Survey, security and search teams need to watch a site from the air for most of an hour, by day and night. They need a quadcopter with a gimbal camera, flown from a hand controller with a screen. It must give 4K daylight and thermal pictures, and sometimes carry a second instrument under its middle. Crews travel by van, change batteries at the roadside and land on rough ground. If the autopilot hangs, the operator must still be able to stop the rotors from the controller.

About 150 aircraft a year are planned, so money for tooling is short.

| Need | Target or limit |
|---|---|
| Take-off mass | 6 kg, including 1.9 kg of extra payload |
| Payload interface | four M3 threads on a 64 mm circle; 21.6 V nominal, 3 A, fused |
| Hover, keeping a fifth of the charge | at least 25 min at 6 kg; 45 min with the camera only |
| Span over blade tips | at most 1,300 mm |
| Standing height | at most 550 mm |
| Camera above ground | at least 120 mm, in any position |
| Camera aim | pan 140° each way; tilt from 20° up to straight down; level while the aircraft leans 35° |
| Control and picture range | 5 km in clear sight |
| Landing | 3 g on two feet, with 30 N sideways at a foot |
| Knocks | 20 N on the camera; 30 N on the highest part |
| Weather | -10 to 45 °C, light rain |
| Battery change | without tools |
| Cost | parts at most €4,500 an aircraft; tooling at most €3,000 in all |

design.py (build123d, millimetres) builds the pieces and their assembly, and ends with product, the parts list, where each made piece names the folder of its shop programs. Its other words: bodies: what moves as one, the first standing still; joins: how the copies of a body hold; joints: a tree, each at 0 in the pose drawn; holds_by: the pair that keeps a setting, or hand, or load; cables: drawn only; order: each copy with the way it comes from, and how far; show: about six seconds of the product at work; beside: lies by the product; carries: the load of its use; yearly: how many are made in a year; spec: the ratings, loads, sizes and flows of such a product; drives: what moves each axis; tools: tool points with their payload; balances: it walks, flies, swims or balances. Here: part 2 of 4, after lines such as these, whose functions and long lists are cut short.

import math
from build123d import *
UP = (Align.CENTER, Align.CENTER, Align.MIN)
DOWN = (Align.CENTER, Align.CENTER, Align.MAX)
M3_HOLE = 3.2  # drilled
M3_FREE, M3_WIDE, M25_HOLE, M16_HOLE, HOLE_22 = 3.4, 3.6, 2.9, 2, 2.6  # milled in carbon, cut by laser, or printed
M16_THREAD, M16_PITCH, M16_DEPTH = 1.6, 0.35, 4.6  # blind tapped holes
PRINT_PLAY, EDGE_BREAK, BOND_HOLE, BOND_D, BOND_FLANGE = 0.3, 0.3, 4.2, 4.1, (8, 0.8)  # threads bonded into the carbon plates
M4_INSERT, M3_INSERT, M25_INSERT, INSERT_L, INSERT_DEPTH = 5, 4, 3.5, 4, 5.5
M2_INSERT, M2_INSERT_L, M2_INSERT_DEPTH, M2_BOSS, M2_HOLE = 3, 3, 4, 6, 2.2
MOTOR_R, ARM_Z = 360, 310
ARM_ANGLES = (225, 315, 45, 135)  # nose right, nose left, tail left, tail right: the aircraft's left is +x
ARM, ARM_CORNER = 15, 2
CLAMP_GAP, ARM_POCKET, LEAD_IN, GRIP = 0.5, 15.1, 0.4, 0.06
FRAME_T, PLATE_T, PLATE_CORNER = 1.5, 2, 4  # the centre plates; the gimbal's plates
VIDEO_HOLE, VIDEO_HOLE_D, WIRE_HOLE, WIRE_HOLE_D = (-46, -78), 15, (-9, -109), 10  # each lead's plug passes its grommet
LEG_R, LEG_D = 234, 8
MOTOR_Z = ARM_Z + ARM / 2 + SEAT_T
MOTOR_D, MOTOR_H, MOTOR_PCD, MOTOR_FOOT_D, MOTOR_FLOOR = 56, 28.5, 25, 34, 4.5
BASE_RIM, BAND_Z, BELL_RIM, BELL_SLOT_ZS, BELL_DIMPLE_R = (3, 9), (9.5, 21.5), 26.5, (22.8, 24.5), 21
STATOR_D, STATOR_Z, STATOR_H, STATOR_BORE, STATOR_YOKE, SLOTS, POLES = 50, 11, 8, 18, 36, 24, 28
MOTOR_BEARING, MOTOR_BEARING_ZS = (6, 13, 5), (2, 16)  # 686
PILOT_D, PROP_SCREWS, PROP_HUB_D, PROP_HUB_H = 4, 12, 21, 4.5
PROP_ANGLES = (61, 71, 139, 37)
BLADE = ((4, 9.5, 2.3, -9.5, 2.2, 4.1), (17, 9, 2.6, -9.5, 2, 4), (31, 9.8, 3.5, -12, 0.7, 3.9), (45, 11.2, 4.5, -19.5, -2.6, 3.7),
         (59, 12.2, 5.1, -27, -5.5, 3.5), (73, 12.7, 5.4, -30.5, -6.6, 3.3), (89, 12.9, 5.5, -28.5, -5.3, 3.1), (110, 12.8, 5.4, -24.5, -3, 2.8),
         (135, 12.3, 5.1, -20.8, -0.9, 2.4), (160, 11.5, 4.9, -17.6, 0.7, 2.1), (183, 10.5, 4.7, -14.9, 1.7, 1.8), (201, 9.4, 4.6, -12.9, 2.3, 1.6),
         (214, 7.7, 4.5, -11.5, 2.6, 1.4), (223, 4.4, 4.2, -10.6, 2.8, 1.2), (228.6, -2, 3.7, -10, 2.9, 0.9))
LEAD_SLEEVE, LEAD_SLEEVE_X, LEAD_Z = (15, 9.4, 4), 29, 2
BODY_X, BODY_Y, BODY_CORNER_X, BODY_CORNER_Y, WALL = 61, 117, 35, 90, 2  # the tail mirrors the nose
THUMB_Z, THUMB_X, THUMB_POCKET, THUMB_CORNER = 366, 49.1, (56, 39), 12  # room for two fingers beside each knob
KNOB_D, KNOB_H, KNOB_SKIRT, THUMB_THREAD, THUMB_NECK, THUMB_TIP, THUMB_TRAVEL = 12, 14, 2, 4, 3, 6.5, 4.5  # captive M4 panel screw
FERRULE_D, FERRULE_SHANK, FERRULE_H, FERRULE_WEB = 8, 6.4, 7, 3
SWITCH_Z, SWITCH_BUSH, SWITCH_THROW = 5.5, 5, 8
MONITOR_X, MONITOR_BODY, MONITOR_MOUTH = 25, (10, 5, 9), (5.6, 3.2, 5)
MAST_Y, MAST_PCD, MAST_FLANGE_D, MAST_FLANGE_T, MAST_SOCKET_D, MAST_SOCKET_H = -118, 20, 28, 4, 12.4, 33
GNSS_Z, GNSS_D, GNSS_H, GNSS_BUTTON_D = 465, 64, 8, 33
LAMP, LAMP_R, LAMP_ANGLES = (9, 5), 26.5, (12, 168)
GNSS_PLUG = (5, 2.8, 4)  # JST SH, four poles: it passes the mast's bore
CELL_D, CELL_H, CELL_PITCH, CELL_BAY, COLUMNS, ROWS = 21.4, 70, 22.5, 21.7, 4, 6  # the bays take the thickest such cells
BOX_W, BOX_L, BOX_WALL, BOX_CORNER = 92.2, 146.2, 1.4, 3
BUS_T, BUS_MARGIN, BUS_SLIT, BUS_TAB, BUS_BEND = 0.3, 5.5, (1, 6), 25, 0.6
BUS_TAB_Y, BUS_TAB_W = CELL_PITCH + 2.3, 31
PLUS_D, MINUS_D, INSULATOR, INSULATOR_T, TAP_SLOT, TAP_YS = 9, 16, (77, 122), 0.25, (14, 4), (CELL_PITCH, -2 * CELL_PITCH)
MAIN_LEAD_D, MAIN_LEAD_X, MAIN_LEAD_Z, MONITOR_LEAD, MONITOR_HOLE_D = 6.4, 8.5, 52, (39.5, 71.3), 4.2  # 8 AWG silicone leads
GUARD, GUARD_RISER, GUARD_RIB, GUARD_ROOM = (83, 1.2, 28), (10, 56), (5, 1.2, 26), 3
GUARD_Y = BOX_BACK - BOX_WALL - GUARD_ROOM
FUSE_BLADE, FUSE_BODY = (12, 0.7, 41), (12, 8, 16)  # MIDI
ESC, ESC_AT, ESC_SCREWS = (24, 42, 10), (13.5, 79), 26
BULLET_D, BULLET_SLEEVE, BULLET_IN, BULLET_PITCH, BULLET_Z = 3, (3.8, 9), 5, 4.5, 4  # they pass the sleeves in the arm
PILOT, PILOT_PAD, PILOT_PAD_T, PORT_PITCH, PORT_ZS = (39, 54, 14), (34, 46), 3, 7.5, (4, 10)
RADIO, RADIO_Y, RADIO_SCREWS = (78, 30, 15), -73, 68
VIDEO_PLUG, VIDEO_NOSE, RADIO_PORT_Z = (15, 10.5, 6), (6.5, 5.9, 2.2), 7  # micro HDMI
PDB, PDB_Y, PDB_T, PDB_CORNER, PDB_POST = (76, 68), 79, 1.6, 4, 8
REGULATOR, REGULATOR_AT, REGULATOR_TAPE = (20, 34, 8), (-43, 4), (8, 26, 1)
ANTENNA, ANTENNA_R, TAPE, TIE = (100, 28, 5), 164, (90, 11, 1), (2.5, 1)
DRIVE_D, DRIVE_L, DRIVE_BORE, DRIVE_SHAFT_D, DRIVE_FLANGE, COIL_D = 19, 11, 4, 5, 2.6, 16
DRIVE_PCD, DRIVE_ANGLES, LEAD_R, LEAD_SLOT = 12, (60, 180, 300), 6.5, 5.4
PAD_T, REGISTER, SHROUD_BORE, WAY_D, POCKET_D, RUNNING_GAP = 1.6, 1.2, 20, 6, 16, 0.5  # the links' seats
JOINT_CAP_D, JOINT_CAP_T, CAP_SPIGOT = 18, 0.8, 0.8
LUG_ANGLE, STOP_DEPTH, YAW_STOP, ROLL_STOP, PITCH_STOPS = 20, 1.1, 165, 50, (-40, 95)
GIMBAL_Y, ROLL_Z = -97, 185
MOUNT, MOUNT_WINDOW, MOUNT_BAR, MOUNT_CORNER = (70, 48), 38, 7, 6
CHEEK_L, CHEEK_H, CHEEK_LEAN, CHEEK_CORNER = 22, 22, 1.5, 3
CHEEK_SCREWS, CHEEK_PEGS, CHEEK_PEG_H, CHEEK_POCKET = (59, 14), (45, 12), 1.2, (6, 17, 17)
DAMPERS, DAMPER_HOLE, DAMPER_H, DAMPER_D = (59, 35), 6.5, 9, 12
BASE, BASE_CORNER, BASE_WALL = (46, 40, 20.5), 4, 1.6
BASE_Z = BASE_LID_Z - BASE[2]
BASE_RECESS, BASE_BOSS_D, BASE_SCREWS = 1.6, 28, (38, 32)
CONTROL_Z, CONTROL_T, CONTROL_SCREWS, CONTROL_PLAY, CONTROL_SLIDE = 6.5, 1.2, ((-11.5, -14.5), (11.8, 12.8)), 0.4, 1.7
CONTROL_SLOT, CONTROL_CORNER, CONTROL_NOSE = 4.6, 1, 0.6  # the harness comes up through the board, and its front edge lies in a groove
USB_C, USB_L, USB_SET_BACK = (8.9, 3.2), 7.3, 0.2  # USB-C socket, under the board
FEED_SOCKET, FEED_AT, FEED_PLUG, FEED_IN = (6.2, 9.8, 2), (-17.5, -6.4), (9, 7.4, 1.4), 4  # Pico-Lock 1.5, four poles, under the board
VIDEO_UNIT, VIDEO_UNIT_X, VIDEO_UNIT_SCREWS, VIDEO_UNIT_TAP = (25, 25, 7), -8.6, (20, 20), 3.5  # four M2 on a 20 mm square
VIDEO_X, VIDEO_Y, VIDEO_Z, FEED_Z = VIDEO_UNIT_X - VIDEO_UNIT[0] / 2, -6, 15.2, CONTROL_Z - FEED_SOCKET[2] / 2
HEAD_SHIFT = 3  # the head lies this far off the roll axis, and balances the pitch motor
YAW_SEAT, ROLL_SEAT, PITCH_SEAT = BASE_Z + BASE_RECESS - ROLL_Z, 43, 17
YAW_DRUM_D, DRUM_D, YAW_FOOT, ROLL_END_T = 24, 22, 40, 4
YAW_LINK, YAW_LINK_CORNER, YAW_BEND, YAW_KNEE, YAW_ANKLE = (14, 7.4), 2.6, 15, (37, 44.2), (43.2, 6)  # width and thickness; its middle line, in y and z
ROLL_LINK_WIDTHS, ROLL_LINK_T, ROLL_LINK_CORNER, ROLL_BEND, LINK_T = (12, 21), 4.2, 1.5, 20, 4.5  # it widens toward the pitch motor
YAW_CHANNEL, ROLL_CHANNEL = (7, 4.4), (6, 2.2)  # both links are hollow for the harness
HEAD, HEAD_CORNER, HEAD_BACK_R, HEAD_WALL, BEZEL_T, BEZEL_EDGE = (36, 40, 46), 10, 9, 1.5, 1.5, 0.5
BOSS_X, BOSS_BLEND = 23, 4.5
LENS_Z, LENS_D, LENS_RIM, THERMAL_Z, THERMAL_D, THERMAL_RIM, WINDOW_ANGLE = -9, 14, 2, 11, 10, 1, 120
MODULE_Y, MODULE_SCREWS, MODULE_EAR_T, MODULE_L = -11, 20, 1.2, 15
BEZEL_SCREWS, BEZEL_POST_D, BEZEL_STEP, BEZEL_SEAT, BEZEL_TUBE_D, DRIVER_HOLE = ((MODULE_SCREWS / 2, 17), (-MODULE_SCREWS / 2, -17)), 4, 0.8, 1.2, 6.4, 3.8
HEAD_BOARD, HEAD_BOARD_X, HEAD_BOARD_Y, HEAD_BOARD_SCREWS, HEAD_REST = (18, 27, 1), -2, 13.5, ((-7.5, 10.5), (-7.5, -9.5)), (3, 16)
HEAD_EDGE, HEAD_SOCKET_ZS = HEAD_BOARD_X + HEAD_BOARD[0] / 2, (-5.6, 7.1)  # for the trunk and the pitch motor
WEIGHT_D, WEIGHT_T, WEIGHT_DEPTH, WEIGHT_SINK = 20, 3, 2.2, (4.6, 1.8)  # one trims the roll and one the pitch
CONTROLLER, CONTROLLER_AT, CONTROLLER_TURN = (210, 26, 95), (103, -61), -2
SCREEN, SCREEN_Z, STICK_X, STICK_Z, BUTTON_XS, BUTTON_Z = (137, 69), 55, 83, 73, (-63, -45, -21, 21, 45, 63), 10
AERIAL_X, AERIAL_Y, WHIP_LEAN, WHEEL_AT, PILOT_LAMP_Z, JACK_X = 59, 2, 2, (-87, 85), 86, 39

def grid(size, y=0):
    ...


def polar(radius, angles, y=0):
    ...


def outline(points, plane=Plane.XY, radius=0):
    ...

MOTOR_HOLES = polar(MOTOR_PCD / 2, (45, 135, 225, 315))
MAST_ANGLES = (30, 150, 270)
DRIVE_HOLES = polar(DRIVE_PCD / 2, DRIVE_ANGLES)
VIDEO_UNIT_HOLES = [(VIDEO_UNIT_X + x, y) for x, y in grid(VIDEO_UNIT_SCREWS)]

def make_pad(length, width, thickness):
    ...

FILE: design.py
def make_control_board():
    """It is dropped in behind its place, past the base's corner posts, and slid forward into the USB socket's window."""
    width, length = (size - 2 * (BASE_WALL + CONTROL_PLAY) for size in BASE[:2])
    with BuildPart() as board:
        with BuildSketch() as plan:
            with Locations((0, -(CONTROL_SLIDE + CONTROL_NOSE) / 2)):
                Rectangle(BASE_SCREWS[0] - M2_BOSS - 2 * CONTROL_PLAY, length - CONTROL_SLIDE + CONTROL_NOSE)
            with Locations((0, -CONTROL_SLIDE / 2)):
                Rectangle(width, BASE_SCREWS[1] - M2_BOSS - 2 * CONTROL_PLAY - CONTROL_SLIDE)
            fillet(plan.vertices(), CONTROL_CORNER)
            with Locations((LEAD_R / 2 - 0.5, 0)):
                SlotCenterToCenter(LEAD_R - 1, CONTROL_SLOT, mode=Mode.SUBTRACT)
        extrude(amount=CONTROL_T)
        with Locations(*CONTROL_SCREWS):
            Hole(M2_HOLE / 2)
    return board.part


def make_head_board():
    with BuildPart() as board:
        with BuildSketch():
            with Locations((HEAD_BOARD_X, 0)):
                RectangleRounded(*HEAD_BOARD[:2], CONTROL_CORNER)
        extrude(amount=HEAD_BOARD[2])
        with Locations(*HEAD_BOARD_SCREWS):
            Hole(M2_HOLE / 2)
    return board.part


# ---------------------------------------------------------------- gimbal

def make_gimbal_cheek():
    """The left one. Its origin lies on the gimbal's middle, in the frame's top face."""
    inner, outer = MOUNT_WINDOW / 2, MOUNT[0] / 2
    screws, pegs = ([(x, y) for x, y in grid(pattern) if x > 0] for pattern in (CHEEK_SCREWS, CHEEK_PEGS))
    with BuildPart() as cheek:
        for z, x in ((0, outer), (CHEEK_H, outer - CHEEK_LEAN)):
            with BuildSketch(Plane.XY.offset(z)) as section:
                with Locations((inner, 0)):
                    Rectangle(x - inner, CHEEK_L, align=(Align.MIN, Align.CENTER))
                fillet(section.vertices().group_by(Axis.X)[-1], CHEEK_CORNER)
        loft(ruled=True)
        with BuildSketch(Plane.YZ.offset(inner)):  # saves weight
            with Locations((0, CHEEK_H / 2)):
                RectangleRounded(*CHEEK_POCKET[1:], 2)
        extrude(amount=CHEEK_POCKET[0], mode=Mode.SUBTRACT)
        for end in (Pos(0, 0, CHEEK_H), FLIP):  # pegs locate it in both plates
            with Locations(end), Locations(*pegs):
                Cone((M3_FREE - PRINT_PLAY) / 2, (M3_FREE - PRINT_PLAY) / 2 - LEAD_IN, CHEEK_PEG_H, align=UP)
            with Locations(end), Locations(*screws):
                Hole(M3_INSERT / 2, INSERT_DEPTH)
    return cheek.part


def make_gimbal_frame():
    """Open to the rear."""
    with BuildPart() as frame:
        with BuildSketch() as plan:
            RectangleRounded(*MOUNT, MOUNT_CORNER)
            with Locations((0, MOUNT_BAR)):
                Rectangle(MOUNT_WINDOW, MOUNT[1], mode=Mode.SUBTRACT)
            fillet([v for v in plan.vertices() if abs(v.X) < MOUNT_WINDOW / 2 + 1], PLATE_CORNER)
            with Locations(*grid(DAMPERS)):
                Circle(DAMPER_HOLE / 2, mode=Mode.SUBTRACT)
            with Locations(*grid(CHEEK_SCREWS), *grid(CHEEK_PEGS)):
                Circle(M3_FREE / 2, mode=Mode.SUBTRACT)
        extrude(amount=PLATE_T)
    return frame.part


def make_gimbal_lid():
    """It also takes the video unit's heat into the rotors' wash."""
    with BuildPart() as lid:
        with BuildSketch() as plan:
            RectangleRounded(*MOUNT, MOUNT_CORNER)
            with Locations((0, BASE[1] / 2)):
                Rectangle(BASE[0], MOUNT[1], align=(Align.CENTER, Align.MIN), mode=Mode.SUBTRACT)
            fillet([v for v in plan.vertices() if abs(v.X) < BASE[0] / 2 + 1], 1.5)
            with Locations(*grid(DAMPERS)):
                Circle(DAMPER_HOLE / 2, mode=Mode.SUBTRACT)
            with Locations(*grid((MOUNT[0], CHEEK_SCREWS[1]))):  # the frame's screws pass through these notches
                SlotCenterToCenter(MOUNT[0] - CHEEK_SCREWS[0], DAMPER_HOLE, mode=Mode.SUBTRACT)
            with Locations(*grid(BASE_SCREWS), *VIDEO_UNIT_HOLES):
                Circle(HOLE_22 / 2, mode=Mode.SUBTRACT)
        extrude(amount=PLATE_T)
    return lid.part


def make_balance_weight():
    """It bears on z = 0."""
    with BuildPart() as weight:
        Cylinder(WEIGHT_D / 2, WEIGHT_T, align=UP)
        chamfer(weight.edges().filter_by(GeomType.CIRCLE), LEAD_IN)
        with Locations((0, 0, WEIGHT_T)):
            CounterBoreHole(HOLE_22 / 2, WEIGHT_SINK[0] / 2, WEIGHT_SINK[1])
    return weight.part


def sector(inner, outer, low, high, first, last):
    """Part of a ring about z, from one angle to another."""
    with BuildPart() as ring:
        revolve(outline([(inner, low), (outer, low), (outer, high), (inner, high)], Plane.XZ.rotated((0, 0, first))), Axis.Z, last - first)
    return ring.part


def stop_lug(drum, low, high, angle):
    """A tongue on a drum's rim."""
    return sector(SHROUD_BORE / 2, drum / 2, low, high, angle - LUG_ANGLE / 2, angle + LUG_ANGLE / 2)


def stop_track(drum, low, high, first, last):
    """The room that a lug sweeps from one angle to the other."""
    return sector(DRIVE_D / 2, drum / 2 + RUNNING_GAP, low, high, first - LUG_ANGLE / 2, last + LUG_ANGLE / 2)


def motor_seat_room(depth):
    """The room for a gimbal motor that bears on z = 0, this deep: register and lead-in, screw holes, and the harness's way toward +x."""
    register, bore = (DRIVE_D + PRINT_PLAY) / 2, SHROUD_BORE / 2
    step = min(REGISTER, depth) - (bore - register)
    with BuildPart() as room:
        revolve(outline([(0, 0), (register, 0), (register, step), (bore, step + bore - register), (bore, depth + RUNNING_GAP), (0, depth + RUNNING_GAP)], Plane.XZ), Axis.Z)
        with BuildSketch():
            Circle(WAY_D / 2)
            with Locations((POCKET_D / 4, 0)):
                Rectangle(POCKET_D / 2, LEAD_SLOT)
            Circle(POCKET_D / 2, mode=Mode.INTERSECT)
            with Locations(*DRIVE_HOLES):
                Circle(M16_HOLE / 2)
        extrude(amount=-PAD_T)
    return room.part


def screw_pocket(wall):
    """Behind a seat on z = 0 in a wall this thick: room for the screws' heads and for the harness to turn."""
    with BuildPart() as pocket:
        with Locations((0, 0, -PAD_T)):
            Cylinder(POCKET_D / 2, wall - PAD_T, align=DOWN)
    return pocket.part


def link(plane, corners, bend, size, corner):
    """A bar along corners in this plane, which starts along the plane's x; its size is across the plane and in it."""
    with BuildPart() as bar:
        with BuildLine(plane) as path:
            FilletPolyline(*corners, radius=bend)
        with BuildSketch(Plane(plane.from_local_coords(corners[0]), plane.z_dir, plane.x_dir)):
            RectangleRounded(*size, corner)
        sweep(path=path.wire())
    return bar.part


# Each motor's stator face, with x toward its lead; and the same face for its rotor, with x along the link
YAW_PLANE, YAW_ROTOR_PLANE = (Plane((0, 0, YAW_SEAT), x, (0, 0, -1)).location for x in ((1, 0, 0), (0, 1, 0)))
ROLL_PLANE, ROLL_ROTOR_PLANE = (Plane((0, ROLL_SEAT, 0), x, (0, -1, 0)).location for x in ((0, 0, 1), (1, 0, 0)))
PITCH_PLANE, PITCH_ROTOR_PLANE = Plane((PITCH_SEAT, 0, 0), (0, 0, 1), (1, 0, 0)).location, Plane((PITCH_SEAT - HEAD_SHIFT, 0, 0), (0, 1, 0), (1, 0, 0)).location
FLIP = Rot(180, 0, 0)
ROTOR_SEAT, BASE_SEAT = Pos(0, 0, DRIVE_L) * FLIP, Pos(0, 0, ROLL_Z - BASE_Z) * YAW_PLANE
YAW_END_T, ROLL_FACE, PITCH_FACE = YAW_SEAT - DRIVE_L - YAW_FOOT, ROLL_SEAT - DRIVE_L, PITCH_SEAT + DRIVE_L - HEAD_SHIFT
YAW_PATH = ((0, YAW_KNEE[1]), YAW_KNEE, YAW_ANKLE)
ROLL_KNEE = (PITCH_FACE + LINK_T / 2, ROLL_FACE - LINK_T / 2)
ROLL_PATH = ((0, ROLL_KNEE[1]), ROLL_KNEE, (ROLL_KNEE[0], 0))
ROLL_SEAM, PITCH_SEAM = DRIVE_L - REGISTER - RUNNING_GAP, BOSS_X - PITCH_SEAT  # where each stator's shroud ends
WEIGHT_SEATS = [Plane((WEIGHT_DEPTH - HEAD[0] / 2, 0, 0), (0, 0, 1), (-1, 0, 0)).location, Plane((0, HEAD[1] / 2 - WEIGHT_DEPTH, 0), (0, 0, 1), (0, 1, 0)).location]
FORWARD, BACKWARD = Rot(90, 0, 0), Rot(-90, 0, 0)


def make_gimbal_base():
    with BuildPart() as base:
        with BuildSketch():
            RectangleRounded(*BASE[:2], BASE_CORNER)
        extrude(amount=BASE[2])
        fillet(base.faces().sort_by(Axis.Z)[0].edges(), 1.5)
        with BuildPart(mode=Mode.SUBTRACT):  # the room inside, less corner posts and bosses
            with BuildSketch(Plane.XY.offset(BASE_WALL)) as floor:
                Rectangle(BASE[0] - 2 * BASE_WALL, BASE[1] - 2 * BASE_WALL)
                with Locations(*grid(BASE_SCREWS)):
                    Rectangle(M2_BOSS, M2_BOSS, mode=Mode.SUBTRACT)
                fillet(floor.vertices(), 1.5)
            extrude(amount=BASE[2])
            Cylinder(BASE_BOSS_D / 2, BASE_RECESS + PAD_T, align=UP, mode=Mode.SUBTRACT)
            with Locations(*CONTROL_SCREWS):
                Cylinder(M2_BOSS / 2, CONTROL_Z, align=UP, mode=Mode.SUBTRACT)
        add([BASE_SEAT * motor_seat_room(BASE_RECESS), BASE_SEAT * stop_track(YAW_DRUM_D, 0, BASE_RECESS, 90 - YAW_STOP, 90 + YAW_STOP)], mode=Mode.SUBTRACT)
        with Locations(*[(x, y, CONTROL_Z) for x, y in CONTROL_SCREWS], *[(x, y, BASE[2]) for x, y in grid(BASE_SCREWS)]):
            Hole(M2_INSERT / 2, M2_INSERT_DEPTH + 0.5)
        with BuildSketch(Plane.XZ.offset(BASE[1] / 2)):
            with Locations((0, CONTROL_Z - USB_C[1] / 2)):
                SlotOverall(USB_C[0] + 2 * PRINT_PLAY, USB_C[1] + 2 * PRINT_PLAY)
        extrude(amount=-USB_L - CONTROL_SLIDE, mode=Mode.SUBTRACT)
        with Locations((0, BASE_WALL - CONTROL_NOSE - BASE[1] / 2, CONTROL_Z + CONTROL_T / 2)):  # groove for the board's front edge
            Box(BASE_SCREWS[0] - M2_BOSS, M2_BOSS / 2, CONTROL_T + 2 * PRINT_PLAY, align=(Align.CENTER, Align.MIN, Align.CENTER), mode=Mode.SUBTRACT)
        with BuildSketch(Plane.YZ.offset(-BASE[0] / 2)):  # windows for the two plugs
            with Locations((VIDEO_Y, VIDEO_Z)):  # passes the micro HDMI plug's body, whose shoulder seats on the video unit
                RectangleRounded(VIDEO_PLUG[1] + 2 * PRINT_PLAY, VIDEO_PLUG[2] + 2 * PRINT_PLAY, 0.8)
            with Locations((FEED_AT[1], FEED_Z)):
                RectangleRounded(FEED_PLUG[1] + 1.5, FEED_PLUG[2] + 1.5, 0.8)
        extrude(amount=BASE_WALL, mode=Mode.SUBTRACT)
    return base.part


def make_yaw_arm():
    """Its origin lies where the yaw and roll axes cross."""
    yaw, rim = YAW_ROTOR_PLANE * ROTOR_SEAT, BASE_RECESS + RUNNING_GAP
    with BuildPart() as arm:
        add(link(Plane.YZ, YAW_PATH, YAW_BEND, YAW_LINK, YAW_LINK_CORNER))
        with BuildPart() as drum:
            with Locations((0, 0, YAW_FOOT)):
                Cylinder(YAW_DRUM_D / 2, YAW_SEAT - rim - YAW_FOOT, align=UP)
            fillet(drum.faces().sort_by(Axis.Z)[0].edges(), 2)
        with BuildPart() as housing:
            with Locations(ROLL_PLANE * Pos(0, 0, -ROLL_END_T)):
                Cylinder(DRUM_D / 2, ROLL_END_T + ROLL_SEAM, align=UP)
            fillet(housing.faces().sort_by(Axis.Y)[-1].edges(), 1.8)
        # Seats, pockets, channel and stops
        add([yaw * motor_seat_room(DRIVE_L - rim), yaw * screw_pocket(YAW_END_T), ROLL_PLANE * motor_seat_room(ROLL_SEAM), ROLL_PLANE * screw_pocket(ROLL_END_T),
             link(Plane.YZ, YAW_PATH, YAW_BEND, YAW_CHANNEL, 1),
             ROLL_PLANE * stop_track(DRUM_D, ROLL_SEAM - STOP_DEPTH - RUNNING_GAP, DRIVE_L, 180 - ROLL_STOP, 180 + ROLL_STOP)], mode=Mode.SUBTRACT)
        add(YAW_ROTOR_PLANE * stop_lug(YAW_DRUM_D, BASE_RECESS - STOP_DEPTH, rim, 180))
    return arm.part


def make_roll_arm():
    """Its origin lies where the yaw and roll axes cross."""
    ends = ((ROLL_ROTOR_PLANE, ROLL_SEAM, 270), (PITCH_ROTOR_PLANE, PITCH_SEAM, 0))
    with BuildPart() as arm:
        add(link(Plane.XY, ROLL_PATH, ROLL_BEND, (DRUM_D, ROLL_LINK_T), EDGE_BREAK))
        narrow, wide = (width / 2 for width in ROLL_LINK_WIDTHS)
        extrude(outline([(0, -wide), (ROLL_FACE, -narrow), (ROLL_FACE, narrow), (0, wide)], Plane.YZ), amount=2 * PITCH_FACE, mode=Mode.INTERSECT)
        flanks = arm.faces().sort_by(Axis.Z)
        fillet([edge for edge in flanks[0].edges() + flanks[-1].edges() if min(edge.center().X, edge.center().Y) > 1], ROLL_LINK_CORNER)
        for plane, seam, _ in ends:
            with BuildPart() as cup:
                with Locations(plane * ROTOR_SEAT * Pos(0, 0, -LINK_T)):
                    Cylinder(DRUM_D / 2, LINK_T + DRIVE_L - seam - RUNNING_GAP, align=UP)
                fillet(cup.faces().sort_by_distance((plane * Pos(0, 0, DRUM_D)).position)[0].edges(), 1)
        # Channel, seats, pockets and stops
        add(link(Plane.XY, ROLL_PATH, ROLL_BEND, ROLL_CHANNEL, 0.6), mode=Mode.SUBTRACT)
        for plane, seam, lug in ends:
            for room in (screw_pocket(LINK_T), motor_seat_room(DRIVE_L - seam - RUNNING_GAP)):
                add(plane * ROTOR_SEAT * room, mode=Mode.SUBTRACT)
            add(plane * stop_lug(DRUM_D, seam - STOP_DEPTH, seam + RUNNING_GAP, lug))
    return arm.part


def head_body(inset=0):
    with BuildPart() as body:
        with BuildSketch(Plane.XZ.offset(HEAD[1] / 2 - BEZEL_T)):
            RectangleRounded(HEAD[0] - 2 * inset, HEAD[2] - 2 * inset, HEAD_CORNER - inset)
        extrude(amount=BEZEL_T + inset - HEAD[1])
        fillet(body.faces().sort_by(Axis.Y)[-1].edges(), HEAD_BACK_R - inset)
    return body.part


def make_camera_head():
    with BuildPart() as head:
        add(head_body())
        with BuildSketch(Plane.YZ):  # the boss flows out of the side
            Circle(DRUM_D / 2)
        extrude(amount=BOSS_X)
        fillet(head.edges(Select.NEW), BOSS_BLEND)
        with BuildPart(mode=Mode.SUBTRACT):  # the room inside, less the bosses
            add(head_body(HEAD_WALL))
            with Locations(PITCH_PLANE * Pos(0, 0, -PAD_T)):
                Cylinder(DRUM_D / 2, HEAD_CORNER, align=UP, mode=Mode.SUBTRACT)
            with Locations(*[seat * Pos(0, 0, -M2_INSERT_L) for seat in WEIGHT_SEATS]):
                Cylinder(WEIGHT_D / 2 + HEAD_WALL, HEAD_CORNER, align=UP, mode=Mode.SUBTRACT)
            with BuildSketch(Plane.XZ.offset(-MODULE_Y)):
                with Locations(*[Pos(x, z) * Rot(0, 0, math.degrees(math.atan2(z, x))) * Pos(2, 0) for x, z in BEZEL_SCREWS]):
                    SlotCenterToCenter(4, BEZEL_TUBE_D)
            with BuildSketch(Plane.XZ.offset(-HEAD_BOARD_Y)):
                with Locations(*HEAD_BOARD_SCREWS):
                    Circle(M2_BOSS / 2)
                with Locations((HEAD_EDGE - HEAD_REST[0], 0)):
                    SlotOverall(*HEAD_REST[::-1], rotation=90)
            extrude(amount=-HEAD[1], mode=Mode.SUBTRACT)
        add([PITCH_PLANE * motor_seat_room(PITCH_SEAM),
             PITCH_PLANE * stop_track(DRUM_D + 2, PITCH_SEAM - STOP_DEPTH - RUNNING_GAP, DRIVE_L, 270 - PITCH_STOPS[1], 270 - PITCH_STOPS[0])], mode=Mode.SUBTRACT)
        with Locations(*WEIGHT_SEATS):
            Cylinder((WEIGHT_D + 2 * PRINT_PLAY) / 2, WEIGHT_T, align=UP, mode=Mode.SUBTRACT)
            Hole(M2_INSERT / 2, M2_INSERT_L)
        with Locations(WEIGHT_SEATS[0]), Locations(*DRIVE_HOLES):  # under one weight, a driver reaches the motor's screws
            Hole(DRIVER_HOLE / 2, M2_INSERT_L)
        with Locations(*[Pos(x, HEAD[1] / 2, z) * BACKWARD for x, z in BEZEL_SCREWS]):
            CounterBoreHole(M16_HOLE / 2, DRIVER_HOLE / 2, HEAD[1] / 2 - MODULE_Y - BEZEL_SEAT, HEAD[1] / 2 - MODULE_Y)
        with Locations(*[Pos(x, HEAD_BOARD_Y, z) * FORWARD for x, z in HEAD_BOARD_SCREWS]):
            Hole(M2_INSERT / 2, M2_INSERT_DEPTH)
    return head.part


MODULE_HOLES = [(side * MODULE_SCREWS / 2, z) for z in (LENS_Z, THERMAL_Z) for side in (-1, 1)]
# A post for each camera screw, as x and its ends in z; two run on to the bezel's own screws
BEZEL_POSTS = [(x, *sorted((z, next((end for at_x, end in BEZEL_SCREWS if at_x == x and end * z > 0), z)))) for x, z in MODULE_HOLES]
BEZEL_INSET = HEAD_WALL + PRINT_PLAY
WINDOWS = ((LENS_Z, LENS_D + PRINT_PLAY, LENS_D + 2 * LENS_RIM), (THERMAL_Z, THERMAL_D + PRINT_PLAY, THERMAL_D + 2 * THERMAL_RIM))


def make_camera_bezel():
    """Its origin is the head's centre. Its posts take the cameras' heat to the outside."""
    inner = Plane.XZ.offset(HEAD[1] / 2 - BEZEL_T)
    with BuildPart() as bezel:
        with BuildSketch(inner):
            RectangleRounded(HEAD[0], HEAD[2], HEAD_CORNER)
        extrude(amount=BEZEL_T)
        chamfer(bezel.faces().sort_by(Axis.Y)[0].edges(), BEZEL_EDGE)
        with BuildSketch(inner):  # a step locates it in the head
            RectangleRounded(HEAD[0] - 2 * BEZEL_INSET, HEAD[2] - 2 * BEZEL_INSET, HEAD_CORNER - BEZEL_INSET)
        extrude(amount=-BEZEL_STEP)
        with BuildSketch(inner):
            for x, low, high in BEZEL_POSTS:
                with Locations((x, (low + high) / 2)):
                    SlotCenterToCenter(high - low, BEZEL_POST_D, rotation=90) if high > low else Circle(BEZEL_POST_D / 2)
        extrude(amount=inner.origin.Y - MODULE_Y)
        for z, bore, rim in WINDOWS:
            with Locations(Pos(0, -HEAD[1] / 2, z) * FORWARD):
                CounterSinkHole(bore / 2, rim / 2, BEZEL_T + BEZEL_STEP, WINDOW_ANGLE)
        with Locations(*[Pos(x, MODULE_Y, z) * BACKWARD for x, z in (*MODULE_HOLES, *BEZEL_SCREWS)]):
            Hole(M16_THREAD / 2, M16_DEPTH)
    return bezel.part


def make_joint_cap():
    with BuildPart() as cap:
        Cylinder(JOINT_CAP_D / 2, JOINT_CAP_T, align=UP)
        fillet(cap.faces().sort_by(Axis.Z)[-1].edges(), 0.5)
        with BuildSketch():  # its spigot
            Circle((POCKET_D - PRINT_PLAY) / 2)
            Circle((POCKET_D - PRINT_PLAY) / 2 - 1.2, mode=Mode.SUBTRACT)
        extrude(amount=-CAP_SPIGOT)
        chamfer(cap.faces().sort_by(Axis.Z)[0].outer_wire().edges(), EDGE_BREAK)
    return cap.part


# ---------------------------------------------------------------- bought: rotor motor and propeller

def make_motor_base():
    r, foot, tube, seat = MOTOR_D / 2, MOTOR_FOOT_D / 2, STATOR_BORE / 2, MOTOR_BEARING[1] / 2
    low, high = MOTOR_BEARING_ZS[0] + MOTOR_BEARING[2], MOTOR_BEARING_ZS[1]
    top = high + MOTOR_BEARING[2]
    with BuildPart() as base:
        revolve(outline([(seat, 0), (foot, 0), (r, BASE_RIM[0]), (r, BASE_RIM[1]), (r - 1.2, BASE_RIM[1]), (r - 1.2, MOTOR_FLOOR - 0.5), (foot, MOTOR_FLOOR),
                         (tube + 1, MOTOR_FLOOR), (tube + 1, STATOR_Z), (tube, STATOR_Z), (tube, top), (seat, top), (seat, high), (seat - 1, high),
                         (seat - 1, low), (seat, low)], Plane.XZ), Axis.Z)
        with Locations((0, 0, 5.1), (0, 0, 7.2)), PolarLocations(r, 10, 18):  # two rows of cooling slots
            Box(5, 12, 1, mode=Mode.SUBTRACT)
        with Locations((r, 0, 0)):  # the leads' way
            Box(2 * (r - foot) + 4, LEAD_SLEEVE[1], 2 * MOTOR_FLOOR + 0.2, mode=Mode.SUBTRACT)
        with Locations(*MOTOR_HOLES):
            Hole(1.5)
    return base.part

def make_motor_stator():
    r, yoke = STATOR_D / 2, STATOR_YOKE / 2
    with BuildPart() as stator:
        with BuildSketch():
            Circle(r)
            Circle(r - 1, mode=Mode.SUBTRACT)
            with PolarLocations(r, SLOTS, 180 / SLOTS):
                Rectangle(4, 1.4, mode=Mode.SUBTRACT)
            with PolarLocations((r + yoke - 1) / 2, SLOTS):
                Rectangle(r - yoke, 2.2)
            Circle(yoke)
            Circle(STATOR_BORE / 2, mode=Mode.SUBTRACT)
            with PolarLocations((yoke + STATOR_BORE / 2) / 2, 8):
                Circle(2.6, mode=Mode.SUBTRACT)
        extrude(amount=STATOR_H)
    return stator.part


def make_windings(inner, outer, height, head, teeth, tooth, coil):
    """A coil round each tooth, and the ring of wires that links them under the stack."""
    with BuildPart() as windings:
        with Locations((0, 0, height / 2)), PolarLocations((inner + outer) / 2, teeth):
            Box(outer - inner, coil, height + 2 * head)
            Box(outer - inner, tooth, height, mode=Mode.SUBTRACT)
        with BuildSketch(Plane.XY.offset(-head * 0.9)):
            Circle(inner + 0.6)
            Circle(inner - 0.3, mode=Mode.SUBTRACT)
        extrude(amount=head * 0.7)
    return windings.part


def make_motor_windings():
    return make_windings(STATOR_YOKE / 2 + 0.3, STATOR_D / 2 - 1.3, STATOR_H, 1.7, SLOTS, 2.2, 4.4)


def make_motor_ring():
    with BuildPart() as ring:
        with BuildSketch():
            Circle(MOTOR_D / 2)
            Circle(MOTOR_D / 2 - 1.2, mode=Mode.SUBTRACT)
        extrude(amount=BAND_Z[1] - BAND_Z[0])
        with Locations((0, 0, STATOR_Z + STATOR_H / 2 - BAND_Z[0])), PolarLocations(STATOR_D / 2 + 1.15, POLES):  # magnets
            Box(1.7, 4.6, STATOR_H + 1)
    return ring.part


def make_motor_bell():
    r, shaft, hub, bearing_top = MOTOR_D / 2, MOTOR_BEARING[0] / 2, PROP_HUB_D / 2 - 1, MOTOR_BEARING_ZS[1] + MOTOR_BEARING[2]
    with BuildPart() as bell:
        revolve(outline([(shaft, bearing_top), (shaft + 1, bearing_top), (shaft + 1, bearing_top + 1), (hub, bearing_top + 1), (hub + 2, BELL_RIM - 1),
                         (r - 1.2, BELL_RIM - 1.4), (r - 1.2, BAND_Z[1]), (r, BAND_Z[1]), (r, BELL_RIM - 0.8), (r - 0.8, BELL_RIM), (hub + 1, MOTOR_H - 1),
                         (hub, MOTOR_H), (shaft, MOTOR_H)], Plane.XZ), Axis.Z)
        with Locations(*[(0, 0, z) for z in BELL_SLOT_ZS]), PolarLocations(r, 6):  # two rows of cooling slots
            Box(9, 24, 0.9, mode=Mode.SUBTRACT)
        with Locations((0, -BELL_DIMPLE_R, MOTOR_H)):  # balancing dimple
            Hole(0.6, MOTOR_H - BELL_RIM)
        with Locations((-PROP_SCREWS / 2, 0, MOTOR_H), (PROP_SCREWS / 2, 0, MOTOR_H)):
            Hole(1.5, 5)
    return bell.part


def make_motor_shaft():
    r, low = MOTOR_BEARING[0] / 2, MOTOR_BEARING_ZS[0]
    with BuildPart() as shaft:
        revolve(outline([(0, low - 1), (r + 1, low - 1), (r + 1, low), (r, low), (r, MOTOR_H), (PILOT_D / 2, MOTOR_H), (PILOT_D / 2, MOTOR_H + PROP_HUB_H - 0.4),
                         (PILOT_D / 2 - 0.4, MOTOR_H + PROP_HUB_H), (0, MOTOR_H + PROP_HUB_H)], Plane.XZ), Axis.Z)
    return shaft.part


def make_ring(bore, outside, width):
    with BuildPart() as ring:
        Cylinder(outside / 2, width, align=UP)
        Hole(bore / 2)
    return ring.part


def make_inner_ring(bore, outside, width):
    return make_ring(bore, bore + (outside - bore) / 3, width)


def make_outer_ring(bore, outside, width):
    """With the balls and shields."""
    with BuildPart() as ring:
        add(make_ring(bore + (outside - bore) / 3 + 0.1, outside, width))
        with Locations((0, 0, 0), (0, 0, width)):
            Cylinder((outside - (outside - bore) / 3) / 2, width / 5, mode=Mode.SUBTRACT)
    return ring.part


def aerofoil(radius, lead_y, lead_z, trail_y, trail_z, thickness):
    lead, chord = Vector(radius, lead_y, lead_z), Vector(0, trail_y - lead_y, trail_z - lead_z)
    up, camber = Vector(0, chord.Z, -chord.Y).normalized(), 0.035 * (lead_z - trail_z) * 3
    shape = ((1, 0.07), (0.75, 0.28), (0.5, 0.44), (0.25, 0.5), (0.07, 0.33))
    top, under = ([lead + chord * s + up * (4 * s * (1 - s) * camber + side * half * thickness) for s, half in shape] for side in (1, -1))
    points = top + [lead] + under[::-1]
    return Face(Wire([Edge.make_spline(points, parameters=[0, 2.5, 5, 7.5, 9.5, 10.7, 11.9, 13.9, 16.4, 18.9, 21.4]), Edge.make_line(points[-1], points[0])]))


def make_propeller_ccw():
    with BuildPart() as blade:
        loft([aerofoil(*row) for row in BLADE])
    with BuildPart() as propeller:
        Cylinder(PROP_HUB_D / 2, PROP_HUB_H, align=UP)
        fillet(propeller.faces().sort_by(Axis.Z)[-1].edges(), 1.5)
        with PolarLocations(0, 2):
            add(blade.part)
        Hole(PILOT_D / 2 + 0.02, PROP_HUB_H)
        with GridLocations(PROP_SCREWS, 0, 2, 1):
            Hole(M3_HOLE / 2, PROP_HUB_H)
    return propeller.part


def make_propeller_cw():
    return mirror(make_propeller_ccw(), Plane.XZ)


def make_lead_sleeve():
    with BuildPart() as sleeve:
        with BuildSketch(Plane.YZ):
            SlotOverall(*LEAD_SLEEVE[1:])
            SlotOverall(LEAD_SLEEVE[1] - 1.2, LEAD_SLEEVE[2] - 1.2, mode=Mode.SUBTRACT)
        extrude(amount=LEAD_SLEEVE[0])
    return sleeve.part


# ---------------------------------------------------------------- bought: electronics

BULLETS = [Pos(k * BULLET_PITCH, -ESC[1] / 2, BULLET_Z) * Rot(90, 0, 0) for k in (-1, 0, 1)]


def make_speed_controller():
    with BuildPart() as esc:
        Box(*ESC, align=UP)
        fillet(esc.edges().filter_by(Axis.Y), 1)
        with Locations((0, 0, ESC[2])), GridLocations(3, 0, 7, 1):  # the heat sink's fins
            Box(1.6, ESC[1] - 10, 3, align=DOWN, mode=Mode.SUBTRACT)
        with GridLocations(0, ESC_SCREWS, 1, 2):
            Hole(1.5, 5)
        with Locations(*BULLETS):
            Cylinder(BULLET_D / 2, BULLET_IN + 0.5, align=DOWN, mode=Mode.SUBTRACT)
    return esc.part


def make_bullet_plug():  # its sprung leaves are drawn as they sit in the socket
    with BuildPart() as plug:
        Cylinder((BULLET_D + 0.01) / 2, BULLET_IN, align=DOWN)
        chamfer(plug.faces().sort_by(Axis.Z)[0].edges(), 0.6)
        Cylinder(BULLET_SLEEVE[0] / 2, BULLET_SLEEVE[1], align=UP)
    return plug.part


def make_regulator():
    with BuildPart() as regulator:
        Box(*REGULATOR, align=UP)
        fillet(regulator.edges().filter_by(Axis.Y), 1)
        with Locations((0, 0, REGULATOR[2])), GridLocations(3, 0, 5, 1):
            Box(1.6, REGULATOR[1] - 8, 2, align=DOWN, mode=Mode.SUBTRACT)
    return regulator.part


def make_autopilot():
    with BuildPart() as pilot:
        Box(PILOT[0], PILOT[1] - 2, PILOT[2], align=UP)
        fillet(pilot.edges().filter_by(Axis.Z), 3)
        chamfer(pilot.faces().sort_by(Axis.Z)[-1].edges(), 1)
        with Locations(*[(0, 0, z) for z in PORT_ZS]), GridLocations(PORT_PITCH, 0, 5, 1):  # keyed sockets in both ends
            Box(PORT_PITCH - 1, PILOT[1], 4)
    return pilot.part


def make_radio():
    with BuildPart() as radio:
        Box(*RADIO, align=UP)
        fillet(radio.edges().filter_by(Axis.Z), 2)
        with Locations((0, 0, RADIO[2])), GridLocations(4, 0, 15, 1):
            Box(2, RADIO[1], 3, align=DOWN, mode=Mode.SUBTRACT)
        with GridLocations(RADIO_SCREWS, 0, 2, 1):
            Hole(M3_FREE / 2)
        with Locations((-RADIO[0] / 2, VIDEO_HOLE[1] - RADIO_Y, RADIO_PORT_Z)):  # micro HDMI socket
            Box(2 * VIDEO_NOSE[0], *VIDEO_NOSE[1:], mode=Mode.SUBTRACT)
    return radio.part


def make_antenna():
    with BuildPart() as antenna:
        Box(*ANTENNA, align=UP)
        fillet(antenna.edges().filter_by(Axis.Z), 3)
        fillet(antenna.edges().group_by(Axis.Z)[-1], 0.8)
    return antenna.part


def make_cable_tie():
    """Drawn round arm and antenna, about the arm's axis."""
    under, top, half = ARM / 2 + TAPE[2], ARM / 2 + TAPE[2] + ANTENNA[2], ANTENNA[1] / 2
    side = [(ARM / 2 - 1.4, -ARM / 2), (ARM / 2 - 0.2, 0.8 - ARM / 2), (half, under), (half, top)]
    loop = side + [(-x, z) for x, z in side[::-1]]
    with BuildPart() as tie:
        with BuildSketch(Plane.YZ):
            Polygon(*loop, align=None)
            offset(amount=TIE[1])
            Polygon(*loop, align=None, mode=Mode.SUBTRACT)
        extrude(amount=TIE[0] / 2, both=True)
        with BuildSketch(Plane.XY.offset(top)):
            with Locations((0, 6 - half)):
                RectangleRounded(4.7, 5, 1)
        extrude(amount=3.6)
    return tie.part


LAMPS = [Rot(0, 0, a) * Pos(LAMP_R, 0, GNSS_H - 1) for a in LAMP_ANGLES]


def make_gnss_receiver():
    with BuildPart() as gnss:
        Cylinder(GNSS_D / 2, GNSS_H, align=UP)
        fillet(gnss.edges().filter_by(GeomType.CIRCLE), 1.2)
        with Locations((0, 0, GNSS_H)):
            Cone(GNSS_BUTTON_D / 2, GNSS_BUTTON_D / 2 - 1, 0.8, align=UP)
        add([p * make_gnss_lamp() for p in LAMPS], mode=Mode.SUBTRACT)
        with Locations(*polar(MAST_PCD / 2, MAST_ANGLES)):
            Hole(1.25, 4.5)
        Box(*GNSS_PLUG, align=UP, mode=Mode.SUBTRACT)
    return gnss.part


def make_gnss_plug():
    with BuildPart() as plug:
        Box(GNSS_PLUG[0], GNSS_PLUG[1] + GRIP, 2 * GNSS_PLUG[2] - 3, align=DOWN)
    return plug.part


def make_gnss_lamp():
    with BuildPart() as lamp:
        with BuildSketch():
            SlotOverall(*LAMP, rotation=90)
        extrude(amount=1.3)
    return lamp.part


def make_cell():
    with BuildPart() as cell:
        Cylinder(CELL_D / 2, CELL_H - 2 * INSULATOR_T)
        fillet(cell.edges().filter_by(GeomType.CIRCLE), 0.8)
        with Locations((0, 0, CELL_H / 2)):
            Cylinder(PLUS_D / 2, 1, align=DOWN)
        with Locations((0, 0, -CELL_H / 2)):
            Cylinder(MINUS_D / 2, 1, align=UP)
    return cell.part


TAB_BACK, FUSE_Z = 2 * CELL_PITCH + BUS_TAB_Y + BUS_T, BOX_WALL + BUS_T + CELL_H - BUS_TAB - FUSE_BODY[2] / 2 - 0.5


def make_protection_board():  # the pack's minus runs from the fuse along a copper bar to the riser, unswitched
    upright = (Align.CENTER, Align.MAX, Align.MIN)
    with BuildPart() as board:
        Box(*GUARD, align=upright)
        with Locations((MAIN_LEAD_X, 0, 0)):
            Box(GUARD_RISER[0], GUARD[1], GUARD_RISER[1], align=upright)
        with Locations((-14, -GUARD[1], 10)), GridLocations(13, 0, 3, 1):
            Box(8, 1.2, 8, align=upright)
        with Locations((CELL_PITCH, 0, FUSE_Z - FUSE_BLADE[2] / 2 - BOX_WALL)):  # the fuse's terminal
            Box(FUSE_BLADE[0], GUARD_Y - TAB_BACK - FUSE_BLADE[1], 10, align=upright)
    return board.part


def make_main_fuse():
    with BuildPart() as fuse:
        with BuildSketch(Plane.XZ):
            RectangleRounded(FUSE_BLADE[0], FUSE_BLADE[2], 2)
        extrude(amount=FUSE_BLADE[1] / 2, both=True)
        Box(*FUSE_BODY)
    return fuse.part


def keyed(width, height, chamfered, z=0):
    """The outline of a two-pole plug; its chamfered end, at +x, is the minus."""
    with BuildSketch(Plane.XY.offset(z)) as section:
        Rectangle(width, height)
        chamfer(section.vertices().group_by(Axis.X)[-1], chamfered)
    return section.sketch


def make_socket(width, height, length, spacing, pin, back, wall, depth):
    """It lies on a board; its mouth is on z = 0 and its pins point to +y."""
    with BuildPart() as socket:
        extrude(keyed(width, height, height / 4), amount=-length)
        extrude(keyed(width - 2 * wall, height - 2 * wall, height / 5), amount=-depth - 0.5, mode=Mode.SUBTRACT)
        with Locations(*[Pos(side * spacing / 2, height / 4, back - length) * Rot(-90, 0, 0) for side in (-1, 1)]):
            Cylinder(pin / 2, height / 4 + PDB_T + 1, align=UP)
    return socket.part


def make_plug(socket, length, stand_off=0):
    """The socket's mouth is on z = 0."""
    width, height, *_, wall, depth = socket
    with BuildPart() as plug:
        extrude(keyed(width - 2 * wall, height - 2 * wall + GRIP, height / 5, stand_off), amount=-depth - stand_off)
        chamfer(plug.faces().sort_by(Axis.Z)[0].edges(), 0.5)
        extrude(keyed(width, height, height / 4, stand_off), amount=length)
    return plug.part


def make_panel_socket(panel):
    """Two wings snap behind the panel, whose face lies on z = 0."""
    length, width, depth = MONITOR_BODY
    end, wing = length / 2, 0.6
    side = [(end - 1.5, -depth), (end, -depth), (end, 2.5 - depth), (end + 0.7, -panel - 0.4), (end + 0.7, -panel), (end, -panel), (end, -1),
            (end - wing, -1), (end - wing, 1 - depth), (end - 1.5, 1 - depth), (end - 1.5, 0)]
    with BuildPart() as socket:
        extrude(outline(side + [(-x, z) for x, z in side[::-1]], Plane.XZ), amount=width / 2, both=True)
        Box(length + 2, width + 1.6, 1.5, align=UP)
        with Locations((0, 0, 1.5)):
            Box(*MONITOR_MOUTH, align=DOWN, mode=Mode.SUBTRACT)
    return socket.part


def make_monitor_plug():
    with BuildPart() as plug:
        Box(MONITOR_MOUTH[0], MONITOR_MOUTH[1] + GRIP, MONITOR_MOUTH[2] - 0.5, align=DOWN)
        Box(MONITOR_BODY[0] - 1, MONITOR_BODY[1] - 0.6, MONITOR_BODY[2], align=UP)
    return plug.part


def make_arming_switch():
    """The panel's outer face lies on z = 0."""
    with BuildPart() as switch:
        with Locations((0, 0, -WALL)):
            Box(8, 5, 7, align=DOWN)
            Cylinder(SWITCH_BUSH / 2, WALL + 2.5, align=UP)
        with Locations((0, 0, 2.5)):
            Hole(1.6, 3.5)
    return switch.part


def make_switch_lever():
    with BuildPart() as lever:
        Sphere(1.55)
        Cone(0.9, 1.1, 9, align=UP)
        with Locations((0, 0, 9)):
            Sphere(1.15)
    return lever.part


def make_switch_nut():
    with BuildPart() as nut:
        with BuildSketch():
            RegularPolygon(3.2, 6, major_radius=False)
            Circle(SWITCH_BUSH / 2, mode=Mode.SUBTRACT)
        extrude(amount=1.4)
    return nut.part


def make_grommet(hole, panel=FRAME_T):
    with BuildPart() as grommet:
        r = hole / 2
        revolve(outline([(r - 1.2, -1), (r + 1.2, -1), (r + 1.2, 0), (r, 0), (r, panel), (r + 1.2, panel), (r + 1.2, panel + 1), (r - 1.2, panel + 1)], Plane.XZ), Axis.Z)
    return grommet.part


# ---------------------------------------------------------------- bought: gimbal

def make_gimbal_stator():
    """The motor's fixed part: flange with the Hall sensors, bearings and wound stack."""
    shaft, top = DRIVE_SHAFT_D / 2 + 0.03, DRIVE_L - DRIVE_FLANGE - EDGE_BREAK
    with BuildPart() as stator:
        revolve(outline([(shaft, 0), (DRIVE_D / 2 - EDGE_BREAK, 0), (DRIVE_D / 2, EDGE_BREAK), (DRIVE_D / 2, DRIVE_FLANGE), (shaft + 2, DRIVE_FLANGE), (shaft + 2, DRIVE_FLANGE + 0.5),
                         (COIL_D / 2, DRIVE_FLANGE + 0.5), (COIL_D / 2, top), (shaft, top)], Plane.XZ), Axis.Z)
        with Locations(*DRIVE_HOLES):
            Hole(M16_THREAD / 2, DRIVE_FLANGE)
    return stator.part


def make_gimbal_rotor():
    """The motor's turning part: bell with the magnets, and hollow shaft."""
    bore, shaft, magnets, r, c = DRIVE_BORE / 2, DRIVE_SHAFT_D / 2, COIL_D / 2 + 0.2, DRIVE_D / 2, EDGE_BREAK
    with BuildPart() as rotor:
        revolve(outline([(bore, c), (shaft, c), (shaft, DRIVE_L - DRIVE_FLANGE), (magnets, DRIVE_L - DRIVE_FLANGE), (magnets, DRIVE_FLANGE + c), (r, DRIVE_FLANGE + c),
                         (r, DRIVE_L - c), (r - c, DRIVE_L), (bore + 0.8, DRIVE_L), (bore, DRIVE_L - 0.8)], Plane.XZ), Axis.Z)
        with Locations(*[(x, y, DRIVE_L) for x, y in DRIVE_HOLES]):
            Hole(M16_THREAD / 2, DRIVE_FLANGE)
    return rotor.part


def make_damper():
    neck, flange, middle = DAMPER_HOLE / 2, DAMPER_D / 2 - 1, DAMPER_H / 2
    with BuildPart() as damper:
        with BuildSketch(Plane.XZ):
            with BuildLine():
                ThreePointArc((flange - 0.5, 0), (DAMPER_D / 2, middle), (flange - 0.5, DAMPER_H))
                Polyline((flange - 0.5, DAMPER_H), (neck, DAMPER_H), (neck, DAMPER_H + PLATE_T), (flange, DAMPER_H + PLATE_T), (flange - 1, DAMPER_H + PLATE_T + 2),
                         (1.8, DAMPER_H + PLATE_T + 2), (1.8, DAMPER_H - 1))
                ThreePointArc((1.8, DAMPER_H - 1), (DAMPER_D / 2 - 1.5, middle), (1.8, 1))
                Polyline((1.8, 1), (1.8, -PLATE_T - 2), (flange - 1, -PLATE_T - 2), (flange, -PLATE_T), (neck, -PLATE_T), (neck, 0), (flange - 0.5, 0))
            make_face()
        revolve(axis=Axis.Z)
    return damper.part


def make_video_unit():
    """Its case is its heat sink, and bears on z = 0."""
    with BuildPart() as unit:
        with BuildSketch():
            RectangleRounded(*VIDEO_UNIT[:2], 1.5)
        extrude(amount=-VIDEO_UNIT[2])
        with Locations(*grid(VIDEO_UNIT_SCREWS)):
            Hole(1, VIDEO_UNIT_TAP)
        with Locations((-VIDEO_UNIT[0] / 2, VIDEO_Y, VIDEO_Z - BASE[2])):  # micro HDMI socket
            Box(2 * VIDEO_NOSE[0], *VIDEO_NOSE[1:], mode=Mode.SUBTRACT)
    return unit.part


def make_usb_socket():
    with BuildPart() as socket:
        with BuildSketch(Plane.XZ):
            SlotOverall(*USB_C)
        extrude(amount=-USB_L)
        with BuildSketch(Plane.XZ):
            SlotOverall(USB_C[0] - 0.9, USB_C[1] - 0.9)
            Rectangle(6.6, 0.7, mode=Mode.SUBTRACT)
        extrude(amount=-6, mode=Mode.SUBTRACT)
    return socket.part


def plug_nose():
    with BuildPart() as nose:
        Box(*VIDEO_NOSE[:2], VIDEO_NOSE[2] + GRIP, align=(Align.MIN, Align.CENTER, Align.CENTER))
    return nose.part


def make_video_plug():
    """Micro HDMI; the shoulder lies on x = 0."""
    with BuildPart() as plug:
        Box(*VIDEO_PLUG, align=(Align.MAX, Align.CENTER, Align.CENTER))
        fillet(plug.edges(), 1.5)
        add(plug_nose())
        with Locations(Pos(1 - VIDEO_PLUG[0], 0, 0) * Rot(0, -90, 0)):
            Cone(2.9, 2.4, 10, align=UP)
    return plug.part


def make_radio_plug():
    """The video lead's other end, angled down; the shoulder lies on x = 0."""
    reach = -VIDEO_HOLE[0] - RADIO[0] / 2
    with BuildPart() as plug:
        Box(reach + VIDEO_PLUG[2] / 2 + 0.5, VIDEO_PLUG[1], VIDEO_PLUG[2] + 4, align=(Align.MAX, Align.CENTER, Align.CENTER))
        fillet(plug.edges(), 1.5)
        add(plug_nose())
        with Locations((-reach, 0, 0)):
            Cone(2.4, 2.9, VIDEO_PLUG[0], align=DOWN)
    return plug.part


def make_feed_socket():
    """Its mouth lies on x = 0."""
    with BuildPart() as socket:
        Box(*FEED_SOCKET, align=(Align.MIN, Align.CENTER, Align.CENTER))
        Box(2 * FEED_IN + 1, *FEED_PLUG[1:], mode=Mode.SUBTRACT)
    return socket.part


def make_feed_plug():
    with BuildPart() as plug:
        with Locations((FEED_IN, 0, 0)):
            Box(*FEED_PLUG[:2], FEED_PLUG[2] + GRIP, align=(Align.MAX, Align.CENTER, Align.CENTER))
        chamfer(plug.faces().sort_by(Axis.X)[-1].edges(), EDGE_BREAK)
    return plug.part


def make_camera_module(barrel, body):
    """The ears bear on z = 0 and the lens looks along +z."""
    front = HEAD[1] / 2 + MODULE_Y - 1.6
    with BuildPart() as module:
        Box(body, body, MODULE_L, align=DOWN)
        chamfer(module.edges().filter_by(Axis.Z), 1)
        with BuildSketch():
            SlotCenterToCenter(MODULE_SCREWS, 5)
            with GridLocations(MODULE_SCREWS, 0, 2, 1):
                Circle(0.95, mode=Mode.SUBTRACT)
        extrude(amount=-MODULE_EAR_T)
        Cylinder(barrel / 2, front, align=UP)
        with Locations((0, 0, front)):
            Hole(barrel / 2 - 1.5, 1)
    return module.part


def make_lens(barrel):
    r = barrel / 2 - 1.5
    with BuildPart() as lens:
        with BuildSketch(Plane.XZ):
            with BuildLine():
                Polyline((0, 2), (0, 0), (r, 0), (r, 0.8))
                TangentArc((0, 2), (r, 0.8), tangent=(1, 0))
            make_face()
        revolve(axis=Axis.Z)
    return lens.part


# ---------------------------------------------------------------- bought: hand controller

def make_controller_case():
    half, depth, height = CONTROLLER[0] / 2, CONTROLLER[1], CONTROLLER[2]
    front = Plane.XZ.offset(depth / 2)
    with BuildPart() as case:
        with BuildSketch(front) as face:
            Polygon((-half, 0), (half, 0), (half, height - 6), (half - 36, height), (36 - half, height), (-half, height - 6), align=None)
            for level, radius in ((0, 13), (height - 6, 11), (height, 80)):
                fillet([v for v in face.vertices() if abs(v.Y - level) < 0.01], radius)
        extrude(amount=-depth)
        fillet(case.faces().filter_by(Plane.XZ).edges(), 3.5)
        with BuildPart() as grips:
            with BuildSketch(front.offset(-1)):
                with Locations((18 - half, 26), (half - 18, 26)):
                    RectangleRounded(28, 42, 9)
            extrude(amount=4.5)
            fillet(grips.faces().group_by(Axis.Y)[0].edges(), 3)
        with BuildSketch(front):
            with Locations((0, SCREEN_Z)):
                RectangleRounded(*SCREEN, 2)
            with Locations(*[(x, BUTTON_Z) for x in BUTTON_XS]):
                Circle(3.6)
            with Locations((-STICK_X, PILOT_LAMP_Z), (STICK_X, PILOT_LAMP_Z)):
                Circle(0.9)
        extrude(amount=-1.5, mode=Mode.SUBTRACT)
        with Locations(*[front.location * Pos(side * STICK_X, STICK_Z) for side in (-1, 1)]):
            CounterSinkHole(8, 11.5, 5, 90)
        with Locations((0, 0, height)), GridLocations(4.2, 0, 17, 1):  # vents
            Box(1.6, depth - 9, 4, mode=Mode.SUBTRACT)
        with Locations((JACK_X, -AERIAL_Y, height)):  # headphone jack
            Hole(1.8, 6)
        with Locations(Pos(WHEEL_AT[0], 0, WHEEL_AT[1]) * Rot(90, 0, 0)):
            Cylinder(8, 7, mode=Mode.SUBTRACT)
        with BuildSketch(Plane.XY.offset(WHEEL_AT[1])):  # shutter key
            with Locations((-WHEEL_AT[0], 0)):
                SlotOverall(16, 7)
        extrude(amount=height - WHEEL_AT[1] - 1.5)
        with Locations((-AERIAL_X, AERIAL_Y, height)):  # the whip's knuckle
            Sphere(5.5, mode=Mode.SUBTRACT)
    return case.part


def make_controller_screen():
    return make_pad(*SCREEN, 1.2)


def make_controller_gimbal():
    with BuildPart() as ball:
        revolve(outline([(0, 0), (8, 0), (8, 2), (6.5, 4.5), (3.5, 6), (0, 6)], Plane.XZ), Axis.Z)
    return ball.part


def make_controller_stick():
    with BuildPart() as stick:
        revolve(outline([(0, 0), (1.8, 0), (1.8, 5), (4, 9), (4, 17), (3, 18), (0, 18)], Plane.XZ), Axis.Z)
    return stick.part


def make_controller_button():
    with BuildPart() as button:
        Cylinder(3.3, 2.2, align=UP)
        fillet(button.faces().sort_by(Axis.Z)[-1].edges(), 0.8)
    return button.part


def make_controller_wheel():
    with BuildPart() as wheel:
        Cylinder(8, 7)
        chamfer(wheel.edges().filter_by(GeomType.CIRCLE), 0.6)
    return wheel.part


def make_whip_aerial():
    with BuildPart() as aerial:
        revolve(outline([(0, 0), (5.5, 0), (5.5, 56), (4, 58), (3.6, 110), (2.4, 112), (0, 112)], Plane.XZ), Axis.Z)
        Sphere(5.5, arc_size2=0, align=DOWN)
    return aerial.part


def make_disc_aerial():
    with BuildPart() as aerial:
        revolve(outline([(0, 0), (5.5, 0), (5.5, 21), (3.8, 24), (3.8, 43), (0, 43)], Plane.XZ), Axis.Z)
        with BuildPart() as disc:
            with Locations(Pos(0, 0, 44) * Rot(5, 0, 0)):
                Cylinder(20.5, 7)
            fillet(disc.edges().filter_by(GeomType.CIRCLE), 1.2)
    return aerial.part


# ---------------------------------------------------------------- standard parts

SCREWS = {
    "Root screw": "ISO4762 M3x20", "Root bolt": "ISO4762 M3x25", "Block screw": "ISO7380 M3x6", "Seat screw": "ISO10642 M3x20", "Motor screw": "ISO10642 M3x6",
    "Propeller screw": "ISO4762 M3x8", "Clamp screw": "ISO7380 M3x14", "Plate screw": "ISO7380 M3x6", "Lug screw": "ISO7380 M3x10", "Cover screw": "ISO7380 M3x16",
    "Board screw": "ISO7380 M3x6", "Radio screw": "ISO7380 M3x20", "Mast screw": "ISO4762 M2.5x8", "Lid screw": "ISO10642 M2.5x6", "Drive screw": "ISO7045 M1.6x4",
    "Cheek screw": "ISO7380 M3x6", "Base screw": "ISO7045 M2x5", "Gimbal board screw": "ISO7045 M2x4", "Weight screw": "ISO7045 M2x4", "Cord screw": "TAPPING 2.2x9.5",
    "Camera screw": "ISO7045 M1.6x4"}
# head diameter, head height, key
HEADS = {"ISO4762 M3": (5.5, 3, 2.5), "ISO4762 M2.5": (4.5, 2.5, 2), "ISO7380 M3": (5.7, 1.65, 2), "ISO10642 M3": (6.72, 1.86, 2), "ISO10642 M2.5": (5.6, 1.55, 1.5),
         "ISO7045 M2": (4, 1.6, 1.3), "ISO7045 M1.6": (3.2, 1.3, 1), "TAPPING 2.2": (4.2, 1.8, 1.3)}


def make_screw(name):
    kind, length = name.split("x")
    (head, height, key), r, length = HEADS[kind], float(kind.split()[1].lstrip("M")) / 2, float(length)
    sunk, tip = kind.startswith("ISO10642"), (r * 1.6, r * 0.2) if kind.startswith("TAPPING") else (r / 5, r * 0.8)
    with BuildPart() as screw:
        revolve(outline([(0, -length), (tip[1], -length), (r, tip[0] - length), (r, 0), (0, 0)], Plane.XZ), Axis.Z)
        if sunk:
            Cone(r, head / 2, height, align=DOWN)
        else:
            Cylinder(head / 2, height, align=UP)
            fillet(screw.faces().sort_by(Axis.Z)[-1].edges(), height * {"ISO4762": 0.1, "ISO7380": 0.84}.get(kind.split()[0], 0.5))
        with BuildSketch(Plane.XY.offset(0 if sunk else height)):
            RegularPolygon(key / 2, 6, major_radius=False)
        extrude(amount=-height * 0.55, mode=Mode.SUBTRACT)
    return screw.part


def make_locknut():
    with BuildPart() as nut:
        with BuildSketch():
            RegularPolygon(2.75, 6, major_radius=False)
        extrude(amount=2.4)
        Cylinder(2.6, 4, align=UP)
        fillet(nut.faces().sort_by(Axis.Z)[-1].edges(), 0.5)
        Hole(1.5)
    return nut.part


def make_bonded_nut():
    with BuildPart() as nut:
        Cylinder(BOND_FLANGE[0] / 2, 1.5, align=UP)
        Cylinder(BOND_D / 2, 0.9, align=DOWN)
        Hole(1.5)
    return nut.part


def make_bonded_post():  # its screw pulls the flange against the plate
    with BuildPart() as post:
        Cylinder(BOND_FLANGE[0] / 2, BOND_FLANGE[1], align=DOWN)
        Cylinder(BOND_D / 2, PDB_POST, align=UP)
        Hole(1.5)
    return post.part


def make_insert(thread, length=INSERT_L):
    with BuildPart() as insert:
        Cylinder((thread + 1) / 2, length, align=DOWN)
        Hole(thread / 2)
    return insert.part


def make_thumb_ferrule():
    """Its flange bears on z = 0; the screw's thread can't pass its web."""
    shank, tube, bore, web, foot = FERRULE_SHANK / 2, FERRULE_D / 2, THUMB_THREAD / 2 + 0.5, THUMB_THREAD / 2 - 0.1, BOX_W / 2 + 0.2 - THUMB_X
    with BuildPart() as ferrule:
        revolve(outline([(bore, foot), (shank, foot), (shank, 0), (tube + 1, 0), (tube + 1, 1), (tube, 1), (tube, FERRULE_H), (shank, FERRULE_H), (shank, FERRULE_WEB + 1),
                         (web, FERRULE_WEB + 1), (web, FERRULE_WEB), (bore, FERRULE_WEB)], Plane.XZ), Axis.Z)
    return ferrule.part


def make_thumb_screw():
    """Drawn tight; undone, a spring in its knob draws the tip back into the ferrule."""
    thread, neck, knob, skirt, shoulder = THUMB_THREAD / 2, THUMB_NECK / 2, KNOB_D / 2, FERRULE_D / 2 + 0.5, FERRULE_WEB - THUMB_TRAVEL
    with BuildPart() as screw:
        revolve(outline([(0, -THUMB_TIP), (thread - 0.5, -THUMB_TIP), (thread, 0.5 - THUMB_TIP), (thread, shoulder), (neck, shoulder), (neck, FERRULE_H), (skirt, FERRULE_H),
                         (skirt, KNOB_SKIRT), (knob, KNOB_SKIRT), (knob, KNOB_H - 0.5), (knob - 0.5, KNOB_H), (0, KNOB_H)], Plane.XZ), Axis.Z)
        with Locations((0, 0, KNOB_SKIRT)), PolarLocations(knob, 18):
            Box(0.6, 0.6, KNOB_H, rotation=(0, 0, 45), align=UP, mode=Mode.SUBTRACT)
    return screw.part


# ---------------------------------------------------------------- places

def at(points, z, turn=Location()):
    return [Pos(x, y, z) * turn for x, y in points]


def each(frames, places):
    return [frame * place for frame in frames for place in places]


ARMS = [Rot(0, 0, a) * Pos(0, 0, ARM_Z) for a in ARM_ANGLES]
MOTORS = [Rot(0, 0, a) * Pos(MOTOR_R, 0, MOTOR_Z) for a in ARM_ANGLES]
ROTORS = [motor * Rot(0, 0, blade - a) for motor, a, blade in zip(MOTORS, ARM_ANGLES, PROP_ANGLES)]
LEGS = each(ARMS, [Pos(LEG_R, 0, 0)])
FEET = each(LEGS, [Pos(0, 0, -ARM_Z)])
